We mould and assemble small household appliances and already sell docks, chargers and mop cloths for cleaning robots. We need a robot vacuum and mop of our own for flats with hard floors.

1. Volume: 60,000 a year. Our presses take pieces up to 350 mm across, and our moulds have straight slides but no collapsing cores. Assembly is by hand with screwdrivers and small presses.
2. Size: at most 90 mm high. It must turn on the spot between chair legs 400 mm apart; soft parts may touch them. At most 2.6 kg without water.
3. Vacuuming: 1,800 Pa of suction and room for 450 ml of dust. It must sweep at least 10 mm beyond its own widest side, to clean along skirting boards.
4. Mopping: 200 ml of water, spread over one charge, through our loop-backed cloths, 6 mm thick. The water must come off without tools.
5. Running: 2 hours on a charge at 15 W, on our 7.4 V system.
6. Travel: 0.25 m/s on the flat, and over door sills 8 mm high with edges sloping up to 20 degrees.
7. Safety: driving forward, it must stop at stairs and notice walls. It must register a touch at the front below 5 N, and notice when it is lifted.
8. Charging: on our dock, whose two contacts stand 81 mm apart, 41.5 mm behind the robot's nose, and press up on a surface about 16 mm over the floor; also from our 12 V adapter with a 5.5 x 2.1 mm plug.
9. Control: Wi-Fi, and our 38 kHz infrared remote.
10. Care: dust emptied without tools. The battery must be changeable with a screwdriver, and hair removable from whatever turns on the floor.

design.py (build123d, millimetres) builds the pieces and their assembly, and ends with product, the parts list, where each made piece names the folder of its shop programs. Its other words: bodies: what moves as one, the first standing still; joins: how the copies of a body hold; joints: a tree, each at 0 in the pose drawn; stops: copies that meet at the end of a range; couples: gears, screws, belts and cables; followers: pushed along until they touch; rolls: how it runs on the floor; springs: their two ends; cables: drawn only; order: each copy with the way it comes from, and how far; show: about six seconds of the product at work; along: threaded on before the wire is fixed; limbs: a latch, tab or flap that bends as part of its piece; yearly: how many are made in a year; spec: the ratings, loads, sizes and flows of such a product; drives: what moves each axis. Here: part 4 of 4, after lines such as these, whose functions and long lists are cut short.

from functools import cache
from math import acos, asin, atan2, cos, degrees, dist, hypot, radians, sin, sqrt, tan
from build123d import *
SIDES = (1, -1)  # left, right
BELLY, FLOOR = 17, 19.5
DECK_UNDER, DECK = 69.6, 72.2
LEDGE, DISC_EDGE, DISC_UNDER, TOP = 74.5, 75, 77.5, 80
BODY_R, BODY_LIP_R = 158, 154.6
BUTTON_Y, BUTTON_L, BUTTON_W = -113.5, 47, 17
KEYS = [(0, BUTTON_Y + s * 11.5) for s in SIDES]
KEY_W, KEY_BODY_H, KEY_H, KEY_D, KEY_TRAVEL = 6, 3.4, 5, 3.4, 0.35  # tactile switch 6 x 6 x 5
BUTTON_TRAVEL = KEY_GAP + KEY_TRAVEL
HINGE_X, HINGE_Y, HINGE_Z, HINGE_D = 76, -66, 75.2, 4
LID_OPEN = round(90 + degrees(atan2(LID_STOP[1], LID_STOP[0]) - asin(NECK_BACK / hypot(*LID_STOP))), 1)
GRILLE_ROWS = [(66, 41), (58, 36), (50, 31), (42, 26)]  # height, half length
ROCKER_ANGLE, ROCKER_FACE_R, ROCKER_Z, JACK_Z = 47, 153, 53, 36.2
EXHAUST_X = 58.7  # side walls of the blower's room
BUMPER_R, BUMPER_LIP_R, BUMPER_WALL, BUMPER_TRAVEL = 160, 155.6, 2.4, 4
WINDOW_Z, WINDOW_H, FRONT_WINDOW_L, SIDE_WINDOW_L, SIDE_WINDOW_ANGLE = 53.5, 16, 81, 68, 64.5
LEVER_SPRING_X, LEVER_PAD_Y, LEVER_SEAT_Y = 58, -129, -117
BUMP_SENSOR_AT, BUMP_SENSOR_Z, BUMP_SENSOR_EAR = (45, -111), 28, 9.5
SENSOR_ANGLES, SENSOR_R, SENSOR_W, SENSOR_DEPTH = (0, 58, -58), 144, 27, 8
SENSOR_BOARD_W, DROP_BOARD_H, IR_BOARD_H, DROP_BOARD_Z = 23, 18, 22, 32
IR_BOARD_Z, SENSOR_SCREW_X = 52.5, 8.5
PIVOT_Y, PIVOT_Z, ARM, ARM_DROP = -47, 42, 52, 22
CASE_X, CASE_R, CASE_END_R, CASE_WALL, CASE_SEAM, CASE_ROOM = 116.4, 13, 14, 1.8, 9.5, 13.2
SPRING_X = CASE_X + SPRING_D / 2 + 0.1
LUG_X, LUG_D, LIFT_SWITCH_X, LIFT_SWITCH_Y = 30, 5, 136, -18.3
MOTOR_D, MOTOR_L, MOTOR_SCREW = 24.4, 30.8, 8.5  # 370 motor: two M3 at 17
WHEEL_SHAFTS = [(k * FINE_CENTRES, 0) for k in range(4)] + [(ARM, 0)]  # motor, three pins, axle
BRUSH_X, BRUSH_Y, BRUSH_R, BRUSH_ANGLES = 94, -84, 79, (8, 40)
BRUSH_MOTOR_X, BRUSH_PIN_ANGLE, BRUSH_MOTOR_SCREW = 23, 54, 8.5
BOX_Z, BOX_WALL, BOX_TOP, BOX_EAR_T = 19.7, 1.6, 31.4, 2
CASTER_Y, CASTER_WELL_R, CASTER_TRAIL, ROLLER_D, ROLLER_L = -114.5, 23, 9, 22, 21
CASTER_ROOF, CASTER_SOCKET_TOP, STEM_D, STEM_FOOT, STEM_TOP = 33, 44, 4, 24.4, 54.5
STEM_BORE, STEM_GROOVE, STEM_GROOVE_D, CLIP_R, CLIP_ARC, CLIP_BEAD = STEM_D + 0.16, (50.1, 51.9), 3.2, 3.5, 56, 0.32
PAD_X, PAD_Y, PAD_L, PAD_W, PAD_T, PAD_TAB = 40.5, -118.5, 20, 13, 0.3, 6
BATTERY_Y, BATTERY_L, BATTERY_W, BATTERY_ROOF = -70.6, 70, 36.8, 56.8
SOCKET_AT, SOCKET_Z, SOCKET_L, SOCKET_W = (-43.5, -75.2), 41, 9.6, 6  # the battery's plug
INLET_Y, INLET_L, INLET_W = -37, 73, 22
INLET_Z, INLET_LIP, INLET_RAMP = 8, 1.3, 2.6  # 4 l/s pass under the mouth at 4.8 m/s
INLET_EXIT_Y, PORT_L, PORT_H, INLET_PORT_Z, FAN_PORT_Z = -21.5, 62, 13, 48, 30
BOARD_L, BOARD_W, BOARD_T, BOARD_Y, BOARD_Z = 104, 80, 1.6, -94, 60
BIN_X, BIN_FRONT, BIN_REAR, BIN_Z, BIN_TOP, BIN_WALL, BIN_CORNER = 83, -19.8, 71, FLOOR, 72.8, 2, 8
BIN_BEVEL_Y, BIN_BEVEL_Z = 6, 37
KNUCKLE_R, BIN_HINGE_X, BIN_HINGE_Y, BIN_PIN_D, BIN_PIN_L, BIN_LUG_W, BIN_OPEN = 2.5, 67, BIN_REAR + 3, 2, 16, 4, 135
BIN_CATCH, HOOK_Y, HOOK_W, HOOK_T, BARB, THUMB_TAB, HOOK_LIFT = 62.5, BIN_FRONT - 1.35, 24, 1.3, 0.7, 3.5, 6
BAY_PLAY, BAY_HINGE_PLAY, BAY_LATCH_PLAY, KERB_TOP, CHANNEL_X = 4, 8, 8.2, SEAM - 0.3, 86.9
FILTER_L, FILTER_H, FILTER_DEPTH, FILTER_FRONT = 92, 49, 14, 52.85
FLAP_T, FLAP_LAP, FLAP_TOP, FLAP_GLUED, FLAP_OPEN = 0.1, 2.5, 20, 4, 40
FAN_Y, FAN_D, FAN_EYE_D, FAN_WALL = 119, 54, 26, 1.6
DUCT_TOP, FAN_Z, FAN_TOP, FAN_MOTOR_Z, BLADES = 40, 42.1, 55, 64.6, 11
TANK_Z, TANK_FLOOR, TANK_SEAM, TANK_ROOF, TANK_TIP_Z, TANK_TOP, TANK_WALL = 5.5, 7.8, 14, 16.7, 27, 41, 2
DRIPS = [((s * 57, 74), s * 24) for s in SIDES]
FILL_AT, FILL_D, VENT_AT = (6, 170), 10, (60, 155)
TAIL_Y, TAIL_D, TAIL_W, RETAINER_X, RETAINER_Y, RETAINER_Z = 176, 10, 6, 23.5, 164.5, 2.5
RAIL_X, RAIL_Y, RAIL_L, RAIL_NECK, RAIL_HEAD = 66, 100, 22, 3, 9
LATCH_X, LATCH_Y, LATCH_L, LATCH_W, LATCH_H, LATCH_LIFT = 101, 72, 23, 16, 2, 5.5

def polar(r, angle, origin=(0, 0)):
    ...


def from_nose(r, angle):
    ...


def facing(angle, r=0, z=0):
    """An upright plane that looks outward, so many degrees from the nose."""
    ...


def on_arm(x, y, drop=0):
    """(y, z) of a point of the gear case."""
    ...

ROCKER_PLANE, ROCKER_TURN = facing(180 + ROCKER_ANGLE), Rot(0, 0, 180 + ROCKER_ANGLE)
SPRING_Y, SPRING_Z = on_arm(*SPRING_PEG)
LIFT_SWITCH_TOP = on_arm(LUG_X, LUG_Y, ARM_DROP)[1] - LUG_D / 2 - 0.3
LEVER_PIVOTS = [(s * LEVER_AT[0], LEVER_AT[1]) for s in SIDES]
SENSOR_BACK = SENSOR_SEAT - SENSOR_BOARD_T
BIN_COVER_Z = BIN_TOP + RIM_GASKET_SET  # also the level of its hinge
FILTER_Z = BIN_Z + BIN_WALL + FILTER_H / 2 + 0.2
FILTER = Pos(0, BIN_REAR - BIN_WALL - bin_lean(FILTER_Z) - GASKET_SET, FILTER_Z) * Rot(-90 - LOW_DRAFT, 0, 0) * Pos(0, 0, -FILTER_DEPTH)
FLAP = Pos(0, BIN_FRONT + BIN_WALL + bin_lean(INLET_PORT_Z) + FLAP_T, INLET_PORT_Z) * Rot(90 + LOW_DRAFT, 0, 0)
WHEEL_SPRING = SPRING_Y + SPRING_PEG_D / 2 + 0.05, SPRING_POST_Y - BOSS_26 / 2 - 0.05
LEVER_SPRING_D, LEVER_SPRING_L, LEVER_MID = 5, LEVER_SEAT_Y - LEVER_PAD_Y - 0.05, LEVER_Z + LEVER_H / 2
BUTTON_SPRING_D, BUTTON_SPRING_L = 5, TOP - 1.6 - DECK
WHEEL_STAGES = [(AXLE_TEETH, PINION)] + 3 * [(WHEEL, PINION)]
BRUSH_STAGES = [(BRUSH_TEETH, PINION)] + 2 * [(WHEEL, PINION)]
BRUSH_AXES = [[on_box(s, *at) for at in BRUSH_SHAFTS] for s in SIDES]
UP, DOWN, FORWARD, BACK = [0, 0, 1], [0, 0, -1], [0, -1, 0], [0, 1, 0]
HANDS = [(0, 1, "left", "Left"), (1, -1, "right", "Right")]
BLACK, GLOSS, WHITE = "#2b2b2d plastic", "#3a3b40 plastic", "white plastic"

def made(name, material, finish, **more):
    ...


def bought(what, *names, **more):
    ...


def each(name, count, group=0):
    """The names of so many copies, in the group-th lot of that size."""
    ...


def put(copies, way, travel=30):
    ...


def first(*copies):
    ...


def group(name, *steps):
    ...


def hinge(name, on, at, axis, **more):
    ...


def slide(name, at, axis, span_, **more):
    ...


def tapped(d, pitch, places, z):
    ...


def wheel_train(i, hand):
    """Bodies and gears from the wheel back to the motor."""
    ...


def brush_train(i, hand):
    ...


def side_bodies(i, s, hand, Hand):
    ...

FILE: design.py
def side_joints(i, s, hand, Hand):
    arm = f"{hand} suspension"
    return [hinge(arm, "frame", (s * CASE_X, PIVOT_Y, PIVOT_Z), (-1, 0, 0), range=[0, ARM_DROP], lifted=True),
            *[hinge(body, arm, (s * CASE_X, *on_arm(*at)), (1, 0, 0)) for (body, _), at in zip(wheel_train(i, hand), WHEEL_SHAFTS[::-1])],
            *[hinge(body, "frame", (*at, BOX_Z), (0, 0, -s)) for (body, _), at in zip(brush_train(i, hand), BRUSH_AXES[i][::-1])],
            hinge(f"{hand} lever", "frame", (*LEVER_PIVOTS[i], LEVER_MID), (0, 0, s), range=[0, 10]),  # the bumper takes it to 8; with the bumper off it swings 2 out
            slide(f"{hand} lift switch", (s * LIFT_SWITCH_X, LIFT_SWITCH_Y, LIFT_SWITCH_TOP), DOWN, [0, 1.2])]


def side_couples(i, s, hand, Hand):
    return [{"follows": b[0], "drive": a[0], "ratio": -wheel / pinion, "between": [b[1], a[1]]}
            for train, stages in ((wheel_train(i, hand), WHEEL_STAGES), (brush_train(i, hand), BRUSH_STAGES))
            for a, b, (wheel, pinion) in zip(train, train[1:], stages)]


def side_joins(i, s, hand, Hand):
    n = i + 1
    return [[f"Motor pinion-{n}", f"Wheel motor shaft-{n}", "press"], [f"Motor pinion-{n + 2}", f"Brush motor shaft-{n}", "press"],
            *[[pin, f"{Hand} gear case-1", "press"] for pin in each("Wheel gear pin", 3, i)],
            *[[pin, f"{Hand} brush box-1", "press"] for pin in each("Brush gear pin", 2, i)],
            [f"Inner bush-{n}", f"{Hand} gear case-1", "press"], [f"Outer bush-{n}", f"{Hand} gear cover-1", "press"],
            [f"Tyre-{n}", f"Wheel hub-{n}", "press"], [f"Side brush hub-{n}", f"Brush gear-{n}", "snap"],
            *[[f"Side brush hub-{n}", tuft, "overmould"] for tuft in each("Bristle tuft", 3, i)],
            [f"Charging pad-{n}", "Chassis-1", "stake"],  # its tabs are folded over
            [f"Side window-{n}", "Bumper-1", "glue"], [f"Drip insert-{n}", "Tank base-1", "press"], [f"Drip wick-{n}", f"Drip insert-{n}", "press"]]


def side_steps(i, s, hand, Hand):
    n, out, inward = i + 1, [s, 0, 0], [-s, 0, 0]
    return [
        group(f"{hand} brush motor", first(f"{Hand} brush lid-1"), put([f"Brush motor-{n}", f"Brush motor shaft-{n}"], UP), put(each("Brush motor screw", 2, i), DOWN),
              put(f"Motor pinion-{n + 2}", DOWN)),
        group(f"{hand} brush drive", first(f"{Hand} brush box-1"), put(each("Brush gear pin", 2, i), UP), put(f"Brush gear-{n}", UP), put(f"Compound gear-{n + 6}", UP),
              put(f"Compound gear-{n + 4}", UP), put(f"@{hand} brush motor", UP)),
        put(f"@{hand} brush drive", UP, 70), put(each("Brush box screw", 3, i), UP, 60),
        group(f"{hand} wheel", first(f"Wheel hub-{n}"), put(f"Tyre-{n}", inward)),
        group(f"{hand} gear cover", first(f"{Hand} gear cover-1"), put(f"Outer bush-{n}", inward)),
        group(f"{hand} wheel module", first(f"{Hand} gear case-1"), put(f"Inner bush-{n}", out), put([f"Wheel motor-{n}", f"Wheel motor shaft-{n}"], inward, 50), put(each("Wheel motor screw", 2, i), out),
              put(f"Motor pinion-{n}", out), put(each("Wheel gear pin", 3, i), out), put(f"Compound gear-{n}", out), put(f"Compound gear-{n + 2}", out), put(f"Third gear-{n}", out),
              put(f"Axle gear-{n}", out, 40), put(f"@{hand} gear cover", out), put(each("Case screw", 3, i), out), put(f"@{hand} wheel", inward, 50), put(f"Hub screw-{n}", inward, 50)),
        put([f"Lift switch-{n}", f"Lift switch plunger-{n}"], UP, 60), put(f"@{hand} wheel module", UP, 80),
        put(f"Pivot cap-{n}", UP), put(each("Cap screw", 2, i), UP, 40), put(f"Stop bar-{n}", UP), put(each("Bar screw", 2, i), UP, 40),
        put(f"Wheel spring-{n}", UP), put(f"Spring washer-{n}", out), put(f"Spring screw-{n}", out), put(f"Spring washer-{n + 2}", UP), put(f"Spring screw-{n + 2}", UP),
        put(f"Bump sensor-{n}", UP, 50), put(f"Bump sensor screw-{n}", UP, 50), put(f"{Hand} bumper lever-1", UP, 40), put(f"Lever washer-{n}", UP), put(f"Lever screw-{n}", UP),
        put(f"Lever spring-{n}", UP)]


def sensor_steps(i):
    inward = -facing(SENSOR_ANGLES[i]).z_dir
    return [group(f"sensor {i + 1}", first(f"Sensor holder-{i + 1}"), put(each("Sensor window", 2, i), DOWN),
                  put([f"Drop sensor board-{i + 1}", f"Infrared board-{i + 1}"], inward), put(each("Sensor screw", 4, i), inward)),
            put(f"@sensor {i + 1}", UP, 60)]


def brush_steps(i, s, hand, Hand):
    return [group(f"{hand} side brush", first(*each("Bristle tuft", 3, i)), put(f"Side brush hub-{i + 1}", UP)), put(f"@{hand} side brush", DOWN)]


def for_sides(items):
    return [item for hand in HANDS for item in items(*hand)]


def lead(d, colour, *points, ends_on="frame", s=1, tags=0, twist=-1):
    """A live and a return wire side by side through points (x, y, z), mirrored on the right side; they end on tags so far apart.

    The live wire leaves on the side of its socket's supply pin; twist is the point at which the pair is turned over."""
    points = [Vector(s * x, y, z) for x, y, z in points]
    wires, aside = ([], []), Vector(1, -s, 0)
    for k, point in enumerate(points):
        last = k == len(points) - 1
        way = (points[k if last else k + 1] - points[max(k - 1, 0)]).normalized()
        level_way = way.cross(Vector(UP))
        aside = (level_way * level_way.dot(aside) if level_way.length > 0.4 else aside - way * way.dot(aside)).normalized()
        across = aside if k > twist else way.cross(aside) if k == twist else -aside
        for wire, side in zip(wires, SIDES):
            wire.append([ends_on if last else "frame", list(point + across * (side * max(d, tags * last) / 2)), list(way)])
    return [{"d": d, "finish": f"{shade} plastic", "through": wire} for shade, wire in zip((colour, "black"), wires)]


# Sockets of the main board: y along both side edges, x along the front and rear edges
SIDE_SOCKETS = {"wheel": -80, "brush": -94.5, "lift": -103, "bump": -110.5, "drop": -118.5, "infrared": -127}
FRONT_SOCKETS = {"pads": 20, "drop": -12, "infrared": -20.5}
REAR_SOCKETS = {"battery": -35.5, "rocker": -21.1, "fan": 21.1, "jack": 34}
EDGE_X, FRONT_Y, REAR_Y, PLUG_Z = BOARD_L / 2, BOARD_Y - BOARD_W / 2, BOARD_Y + BOARD_W / 2, BOARD_Z + BOARD_T + 2.4
DROP_LEAD_Z, IR_LEAD_Z = DROP_BOARD_Z + DROP_BOARD_H / 2 - 1.7, IR_BOARD_Z - IR_BOARD_H / 2 + 1.6


def side_leads(i, s, hand, Hand):
    plug = lambda name, reach=5: [(EDGE_X, SIDE_SOCKETS[name], PLUG_Z), (EDGE_X + reach, SIDE_SOCKETS[name], PLUG_Z)]
    sensor = lambda r, u, z: tuple((facing(SENSOR_ANGLES[1], r).location * Pos(u, z)).position)
    motor_y, motor_z = on_arm(0, 9.2)
    return [*lead(2, "red", *plug("wheel"), (60, -70, 60), (61, -56, 53), (68, motor_y - 1, motor_z), (CASE_X - CASE_WALL - MOTOR_L - 8.5, motor_y, motor_z), ends_on=f"{hand} suspension", s=s),
            *lead(1.2, "red", *plug("brush"), (66, -94.5, 62), (BRUSH_AXES[0][0][0], BRUSH_Y - 10, BOX_TOP + CASE_WALL + 21), s=s, tags=5),
            *lead(0.8, "white", *plug("lift", 2), (62, -100, 66), (100, -80, 64), (131, -54, 60), (138, -33, 56), (141.5, -23, 46), (141.5, -19, 33), (LIFT_SWITCH_X + 2.9, LIFT_SWITCH_Y, 26), s=s),
            *lead(0.9, "blue", *plug("bump", 2), (56, -114, 58), (53, -117, 50), (51, -112, 42), (51, -107, 34), (BUMP_SENSOR_AT[0] + 3, -106, BUMP_SENSOR_Z + 1.5), s=s),
            *lead(1.1, "yellow", *plug("drop"), (78, -112, 61), (99, -90, 54), sensor(128, -2, 43), sensor(136, -2, 39.8), sensor(SENSOR_R + SENSOR_BACK, -2, DROP_LEAD_Z), s=s),
            *lead(1.2, "green", *plug("infrared"), (80, -115, 64), (102, -90, 58), sensor(128, 2, 46), sensor(136, 2, 43.4), sensor(SENSOR_R + SENSOR_BACK, 2, IR_LEAD_Z), s=s)]


def rear_lead(d, colour, socket, s, layer, *points, tags=0):
    """Down in front of the bin's bay, then back along the channel in the floor on side s, in the first or second layer."""
    x, z, y = s * REAR_SOCKETS[socket], FLOOR + 1.1 + 1.8 * layer, -38 + 3.6 * layer
    bend = [(*polar(CHANNEL_X - BIN_X + BIN_CORNER, a, (BIN_X - BIN_CORNER, BIN_FRONT - BAY_PLAY + BIN_CORNER + 0.8)), z) for a in (-90, -60, -30, 0)]
    return lead(d, colour, (x, REAR_Y, PLUG_Z), (x + 3, REAR_Y + 8, PLUG_Z), (x + 16, y - 1, PLUG_Z), (48 + 3 * layer, y, 62), (56 + 3 * layer, y, 50), (58 + 3 * layer, y + 2, 34),
                (64 + layer, -30, z + 3), *bend, *[(CHANNEL_X, along, z) for along in (-8, 22, 55, 66)], *points, s=s, tags=tags)


def front_lead(d, colour, socket, u, z):
    x = FRONT_SOCKETS[socket]
    return lead(d, colour, (x, FRONT_Y, PLUG_Z), (x - 2, FRONT_Y - 3.5, PLUG_Z - 2), (x - 2, FRONT_Y - 3, 55), (x / 2, -131, 47), (u, -133, z + 1.5), (u, -137.5, z), (u, -SENSOR_R - SENSOR_BACK, z),
                twist=3)


def pad_wire(s):
    """The right pad is plus, on the socket's first way; the left one is the return, on the second."""
    d = 1.3
    x, tab = FRONT_SOCKETS["pads"] - 1 + s * (1 + d / 2), PAD_X - PAD_L / 2 + 1.2
    return lead(d, "red", (x, FRONT_Y, PLUG_Z), (x, FRONT_Y - 4, PLUG_Z - 2), (x, FRONT_Y - 3, 56), (x if s > 0 else 8, -125, 52), (s * (tab - 3), PAD_Y - 1, 47),
                (s * tab, PAD_Y, 34), (s * tab, PAD_Y, FLOOR + PAD_T))[s > 0]


ROCKER_TAGS, JACK_TAGS = (from_nose(ROCKER_FACE_R - depth, 180 - ROCKER_ANGLE) for depth in (17.1, 15))
WHEEL_MOTOR = "DC motor 370, 7.4 V, 5600 rpm, 3.5 mN m rated, with D shaft, Hall encoder and suppression capacitors"
BRUSH_MOTOR = "DC motor 500, 7.4 V, 5400 rpm, 1.5 mN m rated, with D shaft and suppression capacitor"
FAN_MOTOR = "brushless fan motor 7.4 V 10 W, 18000 rpm, with knurled shaft, ball bearings, Hall sensor and driver board"

product = {
    "name": "Robot vacuum and mop",
    "yearly": 60000,
    "pieces": {
        **made("Chassis", "ABS", BLACK), **made("Upper shell", "ABS", BLACK), **made("Front panel", "ABS", GLOSS), **made("Lid", "ABS", GLOSS),
        **made("Lid trim", "ABS", "#d5d8dc paint"), **made("Button", "PC", GLOSS), **made("Bumper", "ABS", BLACK), **made("Bumper strip", "ABS", BLACK),
        **made("Front window", "PC", "#8c3036 plastic"), **made("Side window", "PC", "#8c3036 plastic"),
        **made("Left bumper lever", "acetal (POM)", BLACK), **made("Right bumper lever", "acetal (POM)", BLACK), **made("Sensor holder", "ABS", BLACK),
        **made("Sensor window", "PC", "#1c1214 plastic"), **made("Switch panel", "ABS", BLACK),
        **made("Main board", "FR4", "green"), **made("Drop sensor board", "FR4", "green"), **made("Infrared board", "FR4", "green"),
        **made("Battery cover", "ABS", BLACK), **made("Battery pad", "foam", "grey foam"), **made("Charging pad", "steel DC01", "nickel", set=True),
        **made("Inlet", "ABS", "#f4530f plastic"), **made("Scraper", "TPE", "black rubber"), **made("Scraper holder", "ABS", BLACK),
        **made("Caster fork", "acetal (POM)", BLACK), **made("Caster roller", "PA6", BLACK), **made("Caster stem", "cold-heading steel C10C", "zinc steel"),
        **made("Caster axle", "cold-heading steel C10C", "zinc steel"),
        **made("Left gear case", "ABS", BLACK), **made("Right gear case", "ABS", BLACK), **made("Left gear cover", "ABS", BLACK), **made("Right gear cover", "ABS", BLACK),
        **made("Motor pinion", "acetal (POM)", WHITE), **made("Compound gear", "acetal (POM)", WHITE), **made("Third gear", "acetal (POM)", WHITE), **made("Axle gear", "acetal (POM)", WHITE),
        **made("Wheel hub", "ABS", BLACK), **made("Tyre", "rubber NR", "black rubber"), **made("Pivot cap", "acetal (POM)", BLACK), **made("Stop bar", "acetal (POM)", BLACK),
        **made("Wheel spring", "stainless steel 304", "stainless steel"), **made("Lever spring", "stainless steel 304", "stainless steel"), **made("Button spring", "stainless steel 304", "stainless steel"),
        **made("Left brush box", "PA6", BLACK), **made("Right brush box", "PA6", BLACK), **made("Left brush lid", "PA6", BLACK), **made("Right brush lid", "PA6", BLACK),
        **made("Brush gear", "acetal (POM)", WHITE), **made("Side brush hub", "TPE", WHITE),
        **made("Dust bin", "ABS", "clear"), **made("Bin cover", "ABS", "clear"), **made("Bin gasket", "foam", "grey foam"), **made("Bin flap", "PET", "clear", flexible=True),
        **made("Filter frame", "ABS", "grey plastic"), **made("Filter mesh", "fabric", "white fabric"), **made("Filter foam", "foam", "black foam"),
        **made("Filter gasket", "foam", "grey foam"), **made("Duct gasket", "foam", "grey foam"), **made("Drip wick", "felt", "white felt"),
        **made("Port gasket", "foam", "grey foam"), **made("Fan gasket", "foam", "grey foam"), **made("Fan duct", "ABS", BLACK), **made("Fan housing", "ABS", BLACK),
        **made("Fan cover", "ABS", BLACK), **made("Impeller", "PC-ABS", "grey plastic"), **made("Impeller shroud", "PC-ABS", "grey plastic"),
        **made("Tank base", "ABS", BLACK), **made("Tank top", "ABS", "#55666f plastic"), **made("Fill plug", "silicone", "#f4661f plastic"), **made("Drip insert", "silicone", "#6fb4ee plastic"),
        **made("Tail retainer", "ABS", BLACK), **made("Tail roller", "acetal (POM)", BLACK),
        **bought("TAPPING 2.2x6.5", "Sensor screw", "Strip screw", "Case screw", "Fan cover screw", "Fan motor screw"),
        **bought("TAPPING 2.6x8", "Keeper screw", "Lever screw", "Bump sensor screw", "Board screw", "Cover screw", "Inlet screw", "Scraper screw", "Hub screw", "Cap screw",
                 "Spring screw", "Duct screw", "Tail screw", "Panel screw", "Grommet screw", "Switch panel screw"),
        **bought("TAPPING 2.6x12", "Bar screw", "Brush box screw"), **bought("TAPPING 2.9x9.5", "Shell screw"),
        **bought("ISO7045 M3x5", "Wheel motor screw"), **bought("ISO7045 M2x5", "Brush motor screw"),  # both with a locking patch
        **bought("ISO7089 M3", "Lever washer", "Spring washer"), **bought("large washer 3.2 x 9 x 0.8 to ISO 7093", "Grommet washer", finish="zinc steel", grams=0.35),
        **bought("ISO2338 2x14", "Wheel gear pin"), **bought("ISO2338 2x12", "Brush gear pin"), **bought("ISO2338 2x16", "Bin hinge pin"),
        **bought("stainless steel parallel pin 2 x 16 to ISO 2338, A1", "Tail axle", finish="stainless steel", material="stainless steel 303", grams=0.39),  # runs in the mop's wet trail
        **bought("sintered bronze bush 8 x 10 x 4, oil filled", "Inner bush", finish="bronze", material="sintered bronze", grams=0.8),
        **bought("sintered bronze bush 7 x 9 x 3, oil filled", "Outer bush", finish="bronze", material="sintered bronze", grams=0.5),
        **bought("MAGNET 6x3", "Lid magnet"), **bought("SWITCH rocker", "Rocker switch", finish="black plastic"),
        **bought("snap-in DC socket 5.5 x 2.1, 12 V 2 A", "Charging jack", finish="black plastic", grams=2),
        **bought(WHEEL_MOTOR, "Wheel motor", finish="zinc steel", grams=58, threads=tapped(3, 0.5, [(0, MOTOR_SCREW), (0, -MOTOR_SCREW)], -3.5)),
        **bought(WHEEL_MOTOR, "Wheel motor shaft", finish="steel", grams=2.5),
        **bought(BRUSH_MOTOR, "Brush motor", finish="zinc steel", grams=44, threads=tapped(2, 0.4, [(BRUSH_MOTOR_SCREW, 0), (-BRUSH_MOTOR_SCREW, 0)], 3.5)),
        **bought(BRUSH_MOTOR, "Brush motor shaft", finish="steel", grams=0.6),
        **bought(FAN_MOTOR, "Fan motor", finish="green plastic", grams=28), **bought(FAN_MOTOR, "Fan rotor", finish="zinc steel", grams=14),
        **bought("tactile switch 6 x 6 x 5, 12 V 50 mA, sprung plunger", "Key switch", "Key switch plunger", finish="black plastic", grams=0.15),
        **bought("Wi-Fi module 2.4 GHz, 3.3 V, 13.2 x 16.6 x 2.4, with board antenna", "Radio module", finish="zinc steel", grams=1),
        **bought("microswitch 30 V 0.1 A, sprung plunger", "Lift switch", finish="black plastic", grams=0.8),
        **bought("microswitch 30 V 0.1 A, sprung plunger", "Lift switch plunger", finish="red plastic", grams=0.1),
        **bought("slotted photo-interrupter 3.3 V with lead", "Bump sensor", finish="black plastic", grams=1.5),
        **bought("Li-ion battery pack 7.4 V 4.4 Ah, 2S2P 18650, with protection board and thermistor", "Battery", finish="blue plastic", grams=200),
        **bought("3-way connector pair, 5 A, keyed, with panel lock", "Battery socket", "Battery plug", finish="white plastic", grams=0.7),
        **bought("pleated HEPA filter element 89 x 46 x 9", "HEPA filter", finish="white paper", material="card", grams=9),
        **bought("rubber grommet for an 8 mm hole", "Grommet", finish="black rubber", material="rubber", grams=0.45),
        **bought("tuft of nylon bristles, 0.2 mm filament", "Bristle tuft", finish="#77777a plastic", material="PA6", grams=0.4, flexible=True),
        # The mop cloth, an accessory 6 thick, sticks to these pads 4 over the floor, which squeeze it by a third; it is left off
        **bought("self-adhesive hook tape 45 x 15", "Hook pad", finish="#1b1b1c plastic", material="PA6", grams=0.4),
    },
    "bodies": {
        "frame": ["Chassis-1"],
        **side_bodies(*HANDS[0]), **side_bodies(*HANDS[1]),
        "bumper": ["Bumper-1", "Bumper strip-1", "Front window-1", *each("Side window", 2), *each("Strip screw", 6)],
        "lid": ["Lid-1", "Lid trim-1", "Lid magnet-1"],
        "button": ["Button-1"], **{f"key {n}": [f"Key switch plunger-{n}"] for n in (1, 2)},
        "caster swivel": ["Caster fork-1", "Caster axle-1", "Caster stem-1"],
        "caster wheel": ["Caster roller-1"],
        "fan": ["Fan rotor-1", "Impeller-1", "Impeller shroud-1"],
        "bin": ["Dust bin-1", "Bin flap-1", "Filter frame-1", "Filter mesh-1", "Filter foam-1", "HEPA filter-1", "Filter gasket-1", *each("Bin hinge pin", 2)],
        "bin cover": ["Bin cover-1", "Bin gasket-1"],
        "tank": ["Tank base-1", "Tank top-1", "Fill plug-1", "Tail retainer-1", "Tail axle-1", *each("Drip insert", 2), *each("Drip wick", 2), *each("Hook pad", 7), *each("Tail screw", 2)],
        "tail wheel": ["Tail roller-1"],
    },
    "joins": [
        *for_sides(side_joins),
        ["Front window-1", "Bumper-1", "glue"], ["Lid trim-1", "Lid-1", "glue"], ["Lid magnet-1", "Lid-1", "glue"],
        ["Rocker switch-1", "Switch panel-1", "snap"], ["Charging jack-1", "Switch panel-1", "snap"], ["Battery socket-1", "Chassis-1", "snap"], ["Battery pad-1", "Battery cover-1", "glue"],
        *[[key, "Main board-1", "solder"] for key in each("Key switch", 2)], ["Radio module-1", "Main board-1", "solder"],
        ["Caster axle-1", "Caster fork-1", "press"], ["Caster stem-1", "Caster fork-1", "press"],
        *[[pane_, f"Sensor holder-{i + 1}", "glue"] for i in range(3) for pane_ in each("Sensor window", 2, i)],
        *[[pin, "Dust bin-1", "press"] for pin in each("Bin hinge pin", 2)], ["Bin gasket-1", "Bin cover-1", "glue"], ["Bin flap-1", "Dust bin-1", "glue"], ["Filter gasket-1", "HEPA filter-1", "glue"],
        ["Port gasket-1", "Inlet-1", "glue"], ["Port gasket-2", "Fan duct-1", "glue"], ["Fan gasket-1", "Fan duct-1", "glue"], ["Duct gasket-1", "Fan duct-1", "glue"],
        ["Impeller-1", "Fan rotor-1", "press"], ["Impeller shroud-1", "Impeller-1", "weld"],
        ["Tank top-1", "Tank base-1", "weld"], ["Fill plug-1", "Tank top-1", "press"], *[[pad_, "Tank base-1", "glue"] for pad_ in each("Hook pad", 7)],
    ],
    "joints": [
        *for_sides(side_joints),
        slide("bumper", (0, -BUMPER_R, WINDOW_Z), BACK, [0, BUMPER_TRAVEL]),  # a knock on one side also yaws it on its pegs
        hinge("lid", "frame", (0, HINGE_Y, HINGE_Z), (1, 0, 0), range=[0, LID_OPEN], holds_by="hand"),
        slide("button", (0, BUTTON_Y, TOP), DOWN, [0, BUTTON_TRAVEL]),  # pressed at one end it rocks on its flange and works that key alone
        *[slide(f"key {n}", (*at, BOARD_Z + BOARD_T + KEY_H), DOWN, [0, KEY_TRAVEL]) for n, at in enumerate(KEYS, 1)],
        hinge("caster swivel", "frame", (0, CASTER_Y, CASTER_ROOF), UP),
        hinge("caster wheel", "caster swivel", (0, CASTER_Y + CASTER_TRAIL, ROLLER_D / 2), (1, 0, 0)),
        hinge("fan", "frame", (0, FAN_Y, FAN_TOP), UP),
        slide("bin", (0, BIN_BEVEL_Y, BIN_Z), UP, [0, 65], comes_out=True, holds_by="hand", after={"lid": LID_OPEN}),
        hinge("bin cover", "bin", (0, BIN_HINGE_Y, BIN_COVER_Z), (-1, 0, 0), range=[0, BIN_OPEN], holds_by=["Bin cover-1", "Dust bin-1"], after={"lid": LID_OPEN, "bin": 65, "bin latch": HOOK_LIFT}),
        slide("tank", (0, RAIL_Y, TANK_ROOF), BACK, [0, 150], comes_out=True, after={f"{hand} tank latch": LATCH_LIFT for _, _, hand, _ in HANDS}, holds_by=["Chassis-1", "Tank top-1"]),
        hinge("tail wheel", "tank", (0, TAIL_Y, TAIL_D / 2), (1, 0, 0)),
    ],

    "limbs": [
        # The tank's own ramps lift the latches: about 45 N pull it out, against the 17 N that the wheels can pull with at a sill
        *[{"name": f"{hand} tank latch", "of": "Chassis-1", "at": [s * LATCH_X, LATCH_Y - LATCH_L, (BELLY + FLOOR) / 2], "axis": [1, 0, 0], "range": [0, LATCH_LIFT],
           "box": [[s * LATCH_X - LATCH_W / 2 - 0.5, LATCH_Y - LATCH_L, BELLY - LATCH_H - 0.5], [s * LATCH_X + LATCH_W / 2 + 0.5, LATCH_Y + 5.3, FLOOR + 0.5]]} for _, s, hand, _ in HANDS],
        *[{"name": f"{hand} caster clip", "of": "Chassis-1", "at": [s * (STEM_D / 2 + CLIP_R) / 2, CASTER_Y, CASTER_SOCKET_TOP], "axis": [0, s, 0], "range": [0, 3.5],
           "box": [[min(s, 5 * s), CASTER_Y - 3, CASTER_SOCKET_TOP + 0.05], [max(s, 5 * s), CASTER_Y + 3, STEM_TOP]]} for _, s, hand, _ in HANDS],
        {"name": "bin latch", "of": "Bin cover-1", "at": [0, HOOK_Y - HOOK_T / 2, BIN_COVER_Z], "axis": [-1, 0, 0], "range": [0, HOOK_LIFT],
         "box": [[-HOOK_W / 2 - 0.2, BIN_FRONT - BAY_LATCH_PLAY, BIN_CATCH - 4], [HOOK_W / 2 + 0.2, BIN_FRONT, BIN_COVER_Z - 0.05]]},
        {"name": "bin flap", "of": "Bin flap-1", "box": [[-PORT_L, -PORT_H, -1], [PORT_L, FLAP_TOP - FLAP_GLUED, 1]], "at": list((FLAP * Pos(0, FLAP_TOP - FLAP_GLUED)).position),
         "axis": [1, 0, 0], "range": [0, FLAP_OPEN]},
    ],
    "stops": [
        *for_sides(lambda i, s, hand, Hand: [{"joint": f"{hand} suspension", "at": 0, "between": [f"{Hand} gear cover-1", f"Stop bar-{i + 1}"]},
                                             {"joint": f"{hand} suspension", "at": ARM_DROP, "between": [f"{Hand} gear case-1", "Chassis-1"]}]),
        {"joint": "bumper", "at": 0, "between": ["Bumper-1", "Front panel-1"]}, {"joint": "bumper", "at": BUMPER_TRAVEL, "between": ["Bumper-1", "Upper shell-1"]},
        {"joint": "lid", "at": 0, "between": ["Lid-1", "Upper shell-1"]}, {"joint": "lid", "at": LID_OPEN, "between": ["Lid-1", "Front panel-1"]},
        {"joint": "button", "at": 0, "between": ["Button-1", "Front panel-1"]}, {"joint": "button", "at": BUTTON_TRAVEL, "between": ["Button-1", "Key switch plunger-1"]},
        {"joint": "bin", "at": 0, "between": ["Dust bin-1", "Chassis-1"]}, {"joint": "tank", "at": 0, "between": ["Tank top-1", "Chassis-1"]},
        {"joint": "bin cover", "at": BIN_OPEN, "between": ["Bin cover-1", "Dust bin-1"]},
    ],
    "couples": for_sides(side_couples),
    "followers": [
        *for_sides(lambda i, s, hand, Hand: [{"joint": f"{hand} lever", "between": [f"{Hand} bumper lever-1", "Bumper-1"], "toward": -1},
                                             {"joint": f"{hand} lift switch", "between": [f"Lift switch plunger-{i + 1}", f"{Hand} gear cover-1"], "toward": -1}]),
        *[{"joint": f"key {n}", "between": [f"Key switch plunger-{n}", "Button-1"], "toward": -1} for n in (1, 2)],
    ],
    "springs": [
        *for_sides(lambda i, s, hand, Hand: [
            {"copy": f"Wheel spring-{i + 1}", "from": [f"{hand} suspension", [s * SPRING_X, WHEEL_SPRING[0], SPRING_Z]], "to": ["frame", [s * SPRING_X, WHEEL_SPRING[1], SPRING_Z]]},
            {"copy": f"Lever spring-{i + 1}", "from": [f"{hand} lever", [s * LEVER_SPRING_X, LEVER_PAD_Y, LEVER_MID]], "to": ["frame", [s * LEVER_SPRING_X, LEVER_PAD_Y + LEVER_SPRING_L, LEVER_MID]]}]),
        {"copy": "Button spring-1", "from": ["frame", [0, BUTTON_Y, DECK]], "to": ["button", [0, BUTTON_Y, DECK + BUTTON_SPRING_L]]},
    ],
    "rolls": {"along": FORWARD, "wheels": [["left wheel", "Tyre-1"], ["right wheel", "Tyre-2"], ["caster wheel", "Caster roller-1"], ["tail wheel", "Tail roller-1"]]},
    # Wheels: 63 to 1, 80 rpm, 0.28 m/s. Side brushes: 33 to 1, 150 rpm.
    "drives": [
        *for_sides(lambda i, s, hand, Hand: [
            {"joint": f"{hand} wheel", "by": [f"Wheel motor-{i + 1}", f"Wheel motor shaft-{i + 1}"], "rated": 0.15, "peak": 0.4, "speed": 480},
            {"joint": f"{hand} brush", "by": [f"Brush motor-{i + 1}", f"Brush motor shaft-{i + 1}"], "rated": 0.035, "peak": 0.1, "speed": 900}]),
        {"joint": "fan", "by": ["Fan motor-1", "Fan rotor-1"], "rated": 0.004, "peak": 0.008, "speed": 108000},
    ],
    # Rails: the battery gives 7.4 V, 2 A (4 A peak) through the rocker, which cuts every drive, and a 4 A fuse; the main board makes 3.3 V, 1 A from it, of which the Wi-Fi module takes up to 0.5 A.
    #        Pads or jack bring 12 V, 1 A through a diode each and a resettable fuse to the charger, which needs no controller: 8.4 V, 0.83 A.
    # Wheel motors: a DRV8848 double bridge, which limits each to 0.83 A, the peak torque; their Hall encoders: controller inputs; one six-core lead each.
    # Fan, 1.4 A: its own driver, with PWM and tacho lines; four cores. Brush motors, 0.5 A peak: low-side MOSFETs over a shunt; two cores each.
    #        The live wire goes to the outer tag of the left brush motor and to the inner tag of the right one, so that both brushes sweep inward.
    # Lift switches (two cores), bump sensors (three), drop sensors (four) and infrared boards (five): 3.3 V and controller inputs.
    # Plugs: sockets that take the same plug have the same pin-out; the rocker's is of a series of its own.
    # Signal cores are bundled with the live or the return wire of their lead
    "cables": [
        *for_sides(side_leads),
        *front_lead(1.1, "yellow", "drop", 2, DROP_LEAD_Z), *front_lead(1.2, "green", "infrared", -2, IR_LEAD_Z), pad_wire(1), pad_wire(-1),
        *lead(2, "red", (-REAR_SOCKETS["battery"], REAR_Y, PLUG_Z), (37, -47, 63), (45, -46, 59.5), (50, -55, 56), (51, -66, 56), (47, -74, 53), (-SOCKET_AT[0], SOCKET_AT[1], SOCKET_Z + 4), s=-1),
        # The pack's lead is 75 long, so it is plugged in with the pack outside its bay; the slack lies round the plug
        *lead(1.6, "red", (BATTERY_L / 2, -84, 35.5), (42, -84, 35.5), (47.5, -84, 30), (43.5, -84, 23.5), (38.5, -78, 22), (38.5, -70, 25), (43, -65.5, 28), (48, -67.5, 24),
              (46, -73, 21.3), (-SOCKET_AT[0], SOCKET_AT[1], SOCKET_Z - 15), s=-1),
        *rear_lead(1.6, "yellow", "fan", 1, 0, (84, 79, 21), (75, 82.4, 21), (EXHAUST_X, 82.4, 21.5), (51, 84, 26), (49, 88, 42), (46, 94, 60), (34, 106, 67), (24, FAN_Y + 1, 67),
                   (13, FAN_Y + 3, FAN_MOTOR_Z + 2.5)),
        *rear_lead(1.6, "red", "rocker", -1, 0, (87, 75, 24), (87, 80, 36), (89, 83.5, 48), (94, 87.5, 53), (*ROCKER_TAGS, ROCKER_Z), tags=7),
        *rear_lead(1.3, "red", "jack", -1, 1, (88.5, 73, 26), (92, 82, 33), (96, 89, 36), (*JACK_TAGS, JACK_Z), tags=6),
    ],
    "order": [
        first("Chassis-1"), put(each("Charging pad", 2), DOWN), put("Battery socket-1", UP),
        group("caster", first("Caster fork-1"), put("Caster roller-1", DOWN), put("Caster axle-1", [1, 0, 0], 45), put("Caster stem-1", UP)), put("@caster", DOWN, 50),
        *[step for i in range(3) for step in sensor_steps(i)],
        put("Inlet-1", UP, 60), put(each("Inlet screw", 2), DOWN), put("Port gasket-1", BACK, 10),
        *for_sides(side_steps),
        group("duct", first("Fan duct-1"), put("Duct gasket-1", DOWN)), put("@duct", UP, 50), put(each("Duct screw", 3), UP, 50), put("Port gasket-2", FORWARD, 10), put("Fan gasket-1", UP),
        group("impeller", first("Impeller-1"), put("Impeller shroud-1", DOWN)),
        group("fan top", first("Fan cover-1"), put(["Fan motor-1", "Fan rotor-1"], UP), put(each("Fan motor screw", 3), UP), put("@impeller", DOWN)),
        group("blower", first("Fan housing-1"), put(each("Grommet", 3), UP), put("@fan top", UP), put(each("Fan cover screw", 3), UP)),
        put("@blower", UP, 40), put(each("Grommet washer", 3), UP), put(each("Grommet screw", 3), UP, 40),
        group("switches", first("Switch panel-1"), put(["Rocker switch-1", "Charging jack-1"], ROCKER_PLANE.z_dir)), put("@switches", UP, 50), put(each("Switch panel screw", 2), UP, 50),
        group("board", first("Main board-1"), put("Radio module-1", UP), *[put([f"Key switch-{n}", f"Key switch plunger-{n}"], UP) for n in (1, 2)]), put("@board", UP), put(each("Board screw", 4), UP),
        group("filter", first("Filter frame-1"), *[put(layer, (FILTER * Pos(0, 0, 1)).position - FILTER.position) for layer in ("Filter mesh-1", "Filter foam-1", "HEPA filter-1", "Filter gasket-1")]),
        group("bin top", first("Bin cover-1"), put("Bin gasket-1", DOWN)),
        group("bin", first("Dust bin-1"), put("Bin flap-1", BACK, 10), put("@filter", UP, 60), put("@bin top", UP),
              *[put(f"Bin hinge pin-{i + 1}", [s, 0, 0]) for i, s in enumerate(SIDES)]), put("@bin", UP, 70),
        group("bumper", first("Bumper-1"), put("Front window-1", BACK), *[put(f"Side window-{i + 1}", facing(s * SIDE_WINDOW_ANGLE + 180).z_dir) for i, s in enumerate(SIDES)]),
        group("lid", first("Lid-1"), put("Lid trim-1", UP), put("Lid magnet-1", DOWN)),
        group("top", first("Upper shell-1"), put("Keeper screw-1", UP), put("@bumper", UP, 70), put("@lid", UP),
              put("Button spring-1", UP), put("Button-1", UP), put("Front panel-1", UP), put(each("Panel screw", 6), DOWN, 60)),
        put("@top", UP, 70), put(each("Shell screw", 6), DOWN, 60),
        put("Bumper strip-1", DOWN), put(each("Strip screw", 6), DOWN),
        put("Scraper-1", DOWN), put("Scraper holder-1", DOWN), put(each("Scraper screw", 5), DOWN),
        put("Battery plug-1", DOWN, 40), put("Battery-1", DOWN, 60), group("battery door", first("Battery cover-1"), put("Battery pad-1", UP)), put("@battery door", DOWN), put(each("Cover screw", 4), DOWN),
        *for_sides(brush_steps),
        group("tail roller", first("Tail roller-1"), put("Tail axle-1", [1, 0, 0])),
        *[group(f"outlet {n}", first(f"Drip insert-{n}"), put(f"Drip wick-{n}", UP)) for n in (1, 2)],
        group("tank", first("Tank base-1"), put("Tank top-1", UP, 40), put("Fill plug-1", UP), put("@outlet 1", DOWN), put("@outlet 2", DOWN), put(each("Hook pad", 7), DOWN),
              put("@tail roller", DOWN), put("Tail retainer-1", DOWN), put(each("Tail screw", 2), DOWN)),
        put("@tank", BACK, 180),
    ],
    "show": [
        {"move": {"button": BUTTON_TRAVEL}, "seconds": 0.3},
        {"move": {"button": 0, "roll": 300, "left brush": 1440, "right brush": 1440, "fan": 3600}, "seconds": 2.4, "steady": True},
        {"move": {"bumper": BUMPER_TRAVEL}, "seconds": 0.3},
        {"move": {"bumper": 0, "caster swivel": 180, "roll": 150, "left brush": 2160, "right brush": 2160, "fan": 5400}, "seconds": 1.2, "steady": True},
        {"move": {"lid": LID_OPEN}, "seconds": 1},
        {"move": {"bin": 60}, "seconds": 1},
    ],
    "spec": {"grams": 2350, "size": [None, None, 82], "volts": 7.4, "watts": 15, "run_hours": 2,
             "flows": [{"of": "air", "bar": 0.018, "in": [0, INLET_Y, INLET_Z + 1], "out": [0, FILTER_FRONT - 5, FILTER_Z], "open": {"bin flap": FLAP_OPEN}, "bore": 6},
                       {"of": "air", "bar": 0.018, "in": [0, BIN_REAR - 1, FAN_PORT_Z], "out": [0, BODY_R - 2, GRILLE_ROWS[2][0]], "bore": 3},
                       {"of": "water", "bar": 0.003, "in": [*FILL_AT, TANK_TOP - 6], "out": [*DRIPS[0][0], TANK_FLOOR + 1], "bore": 1}]},
}
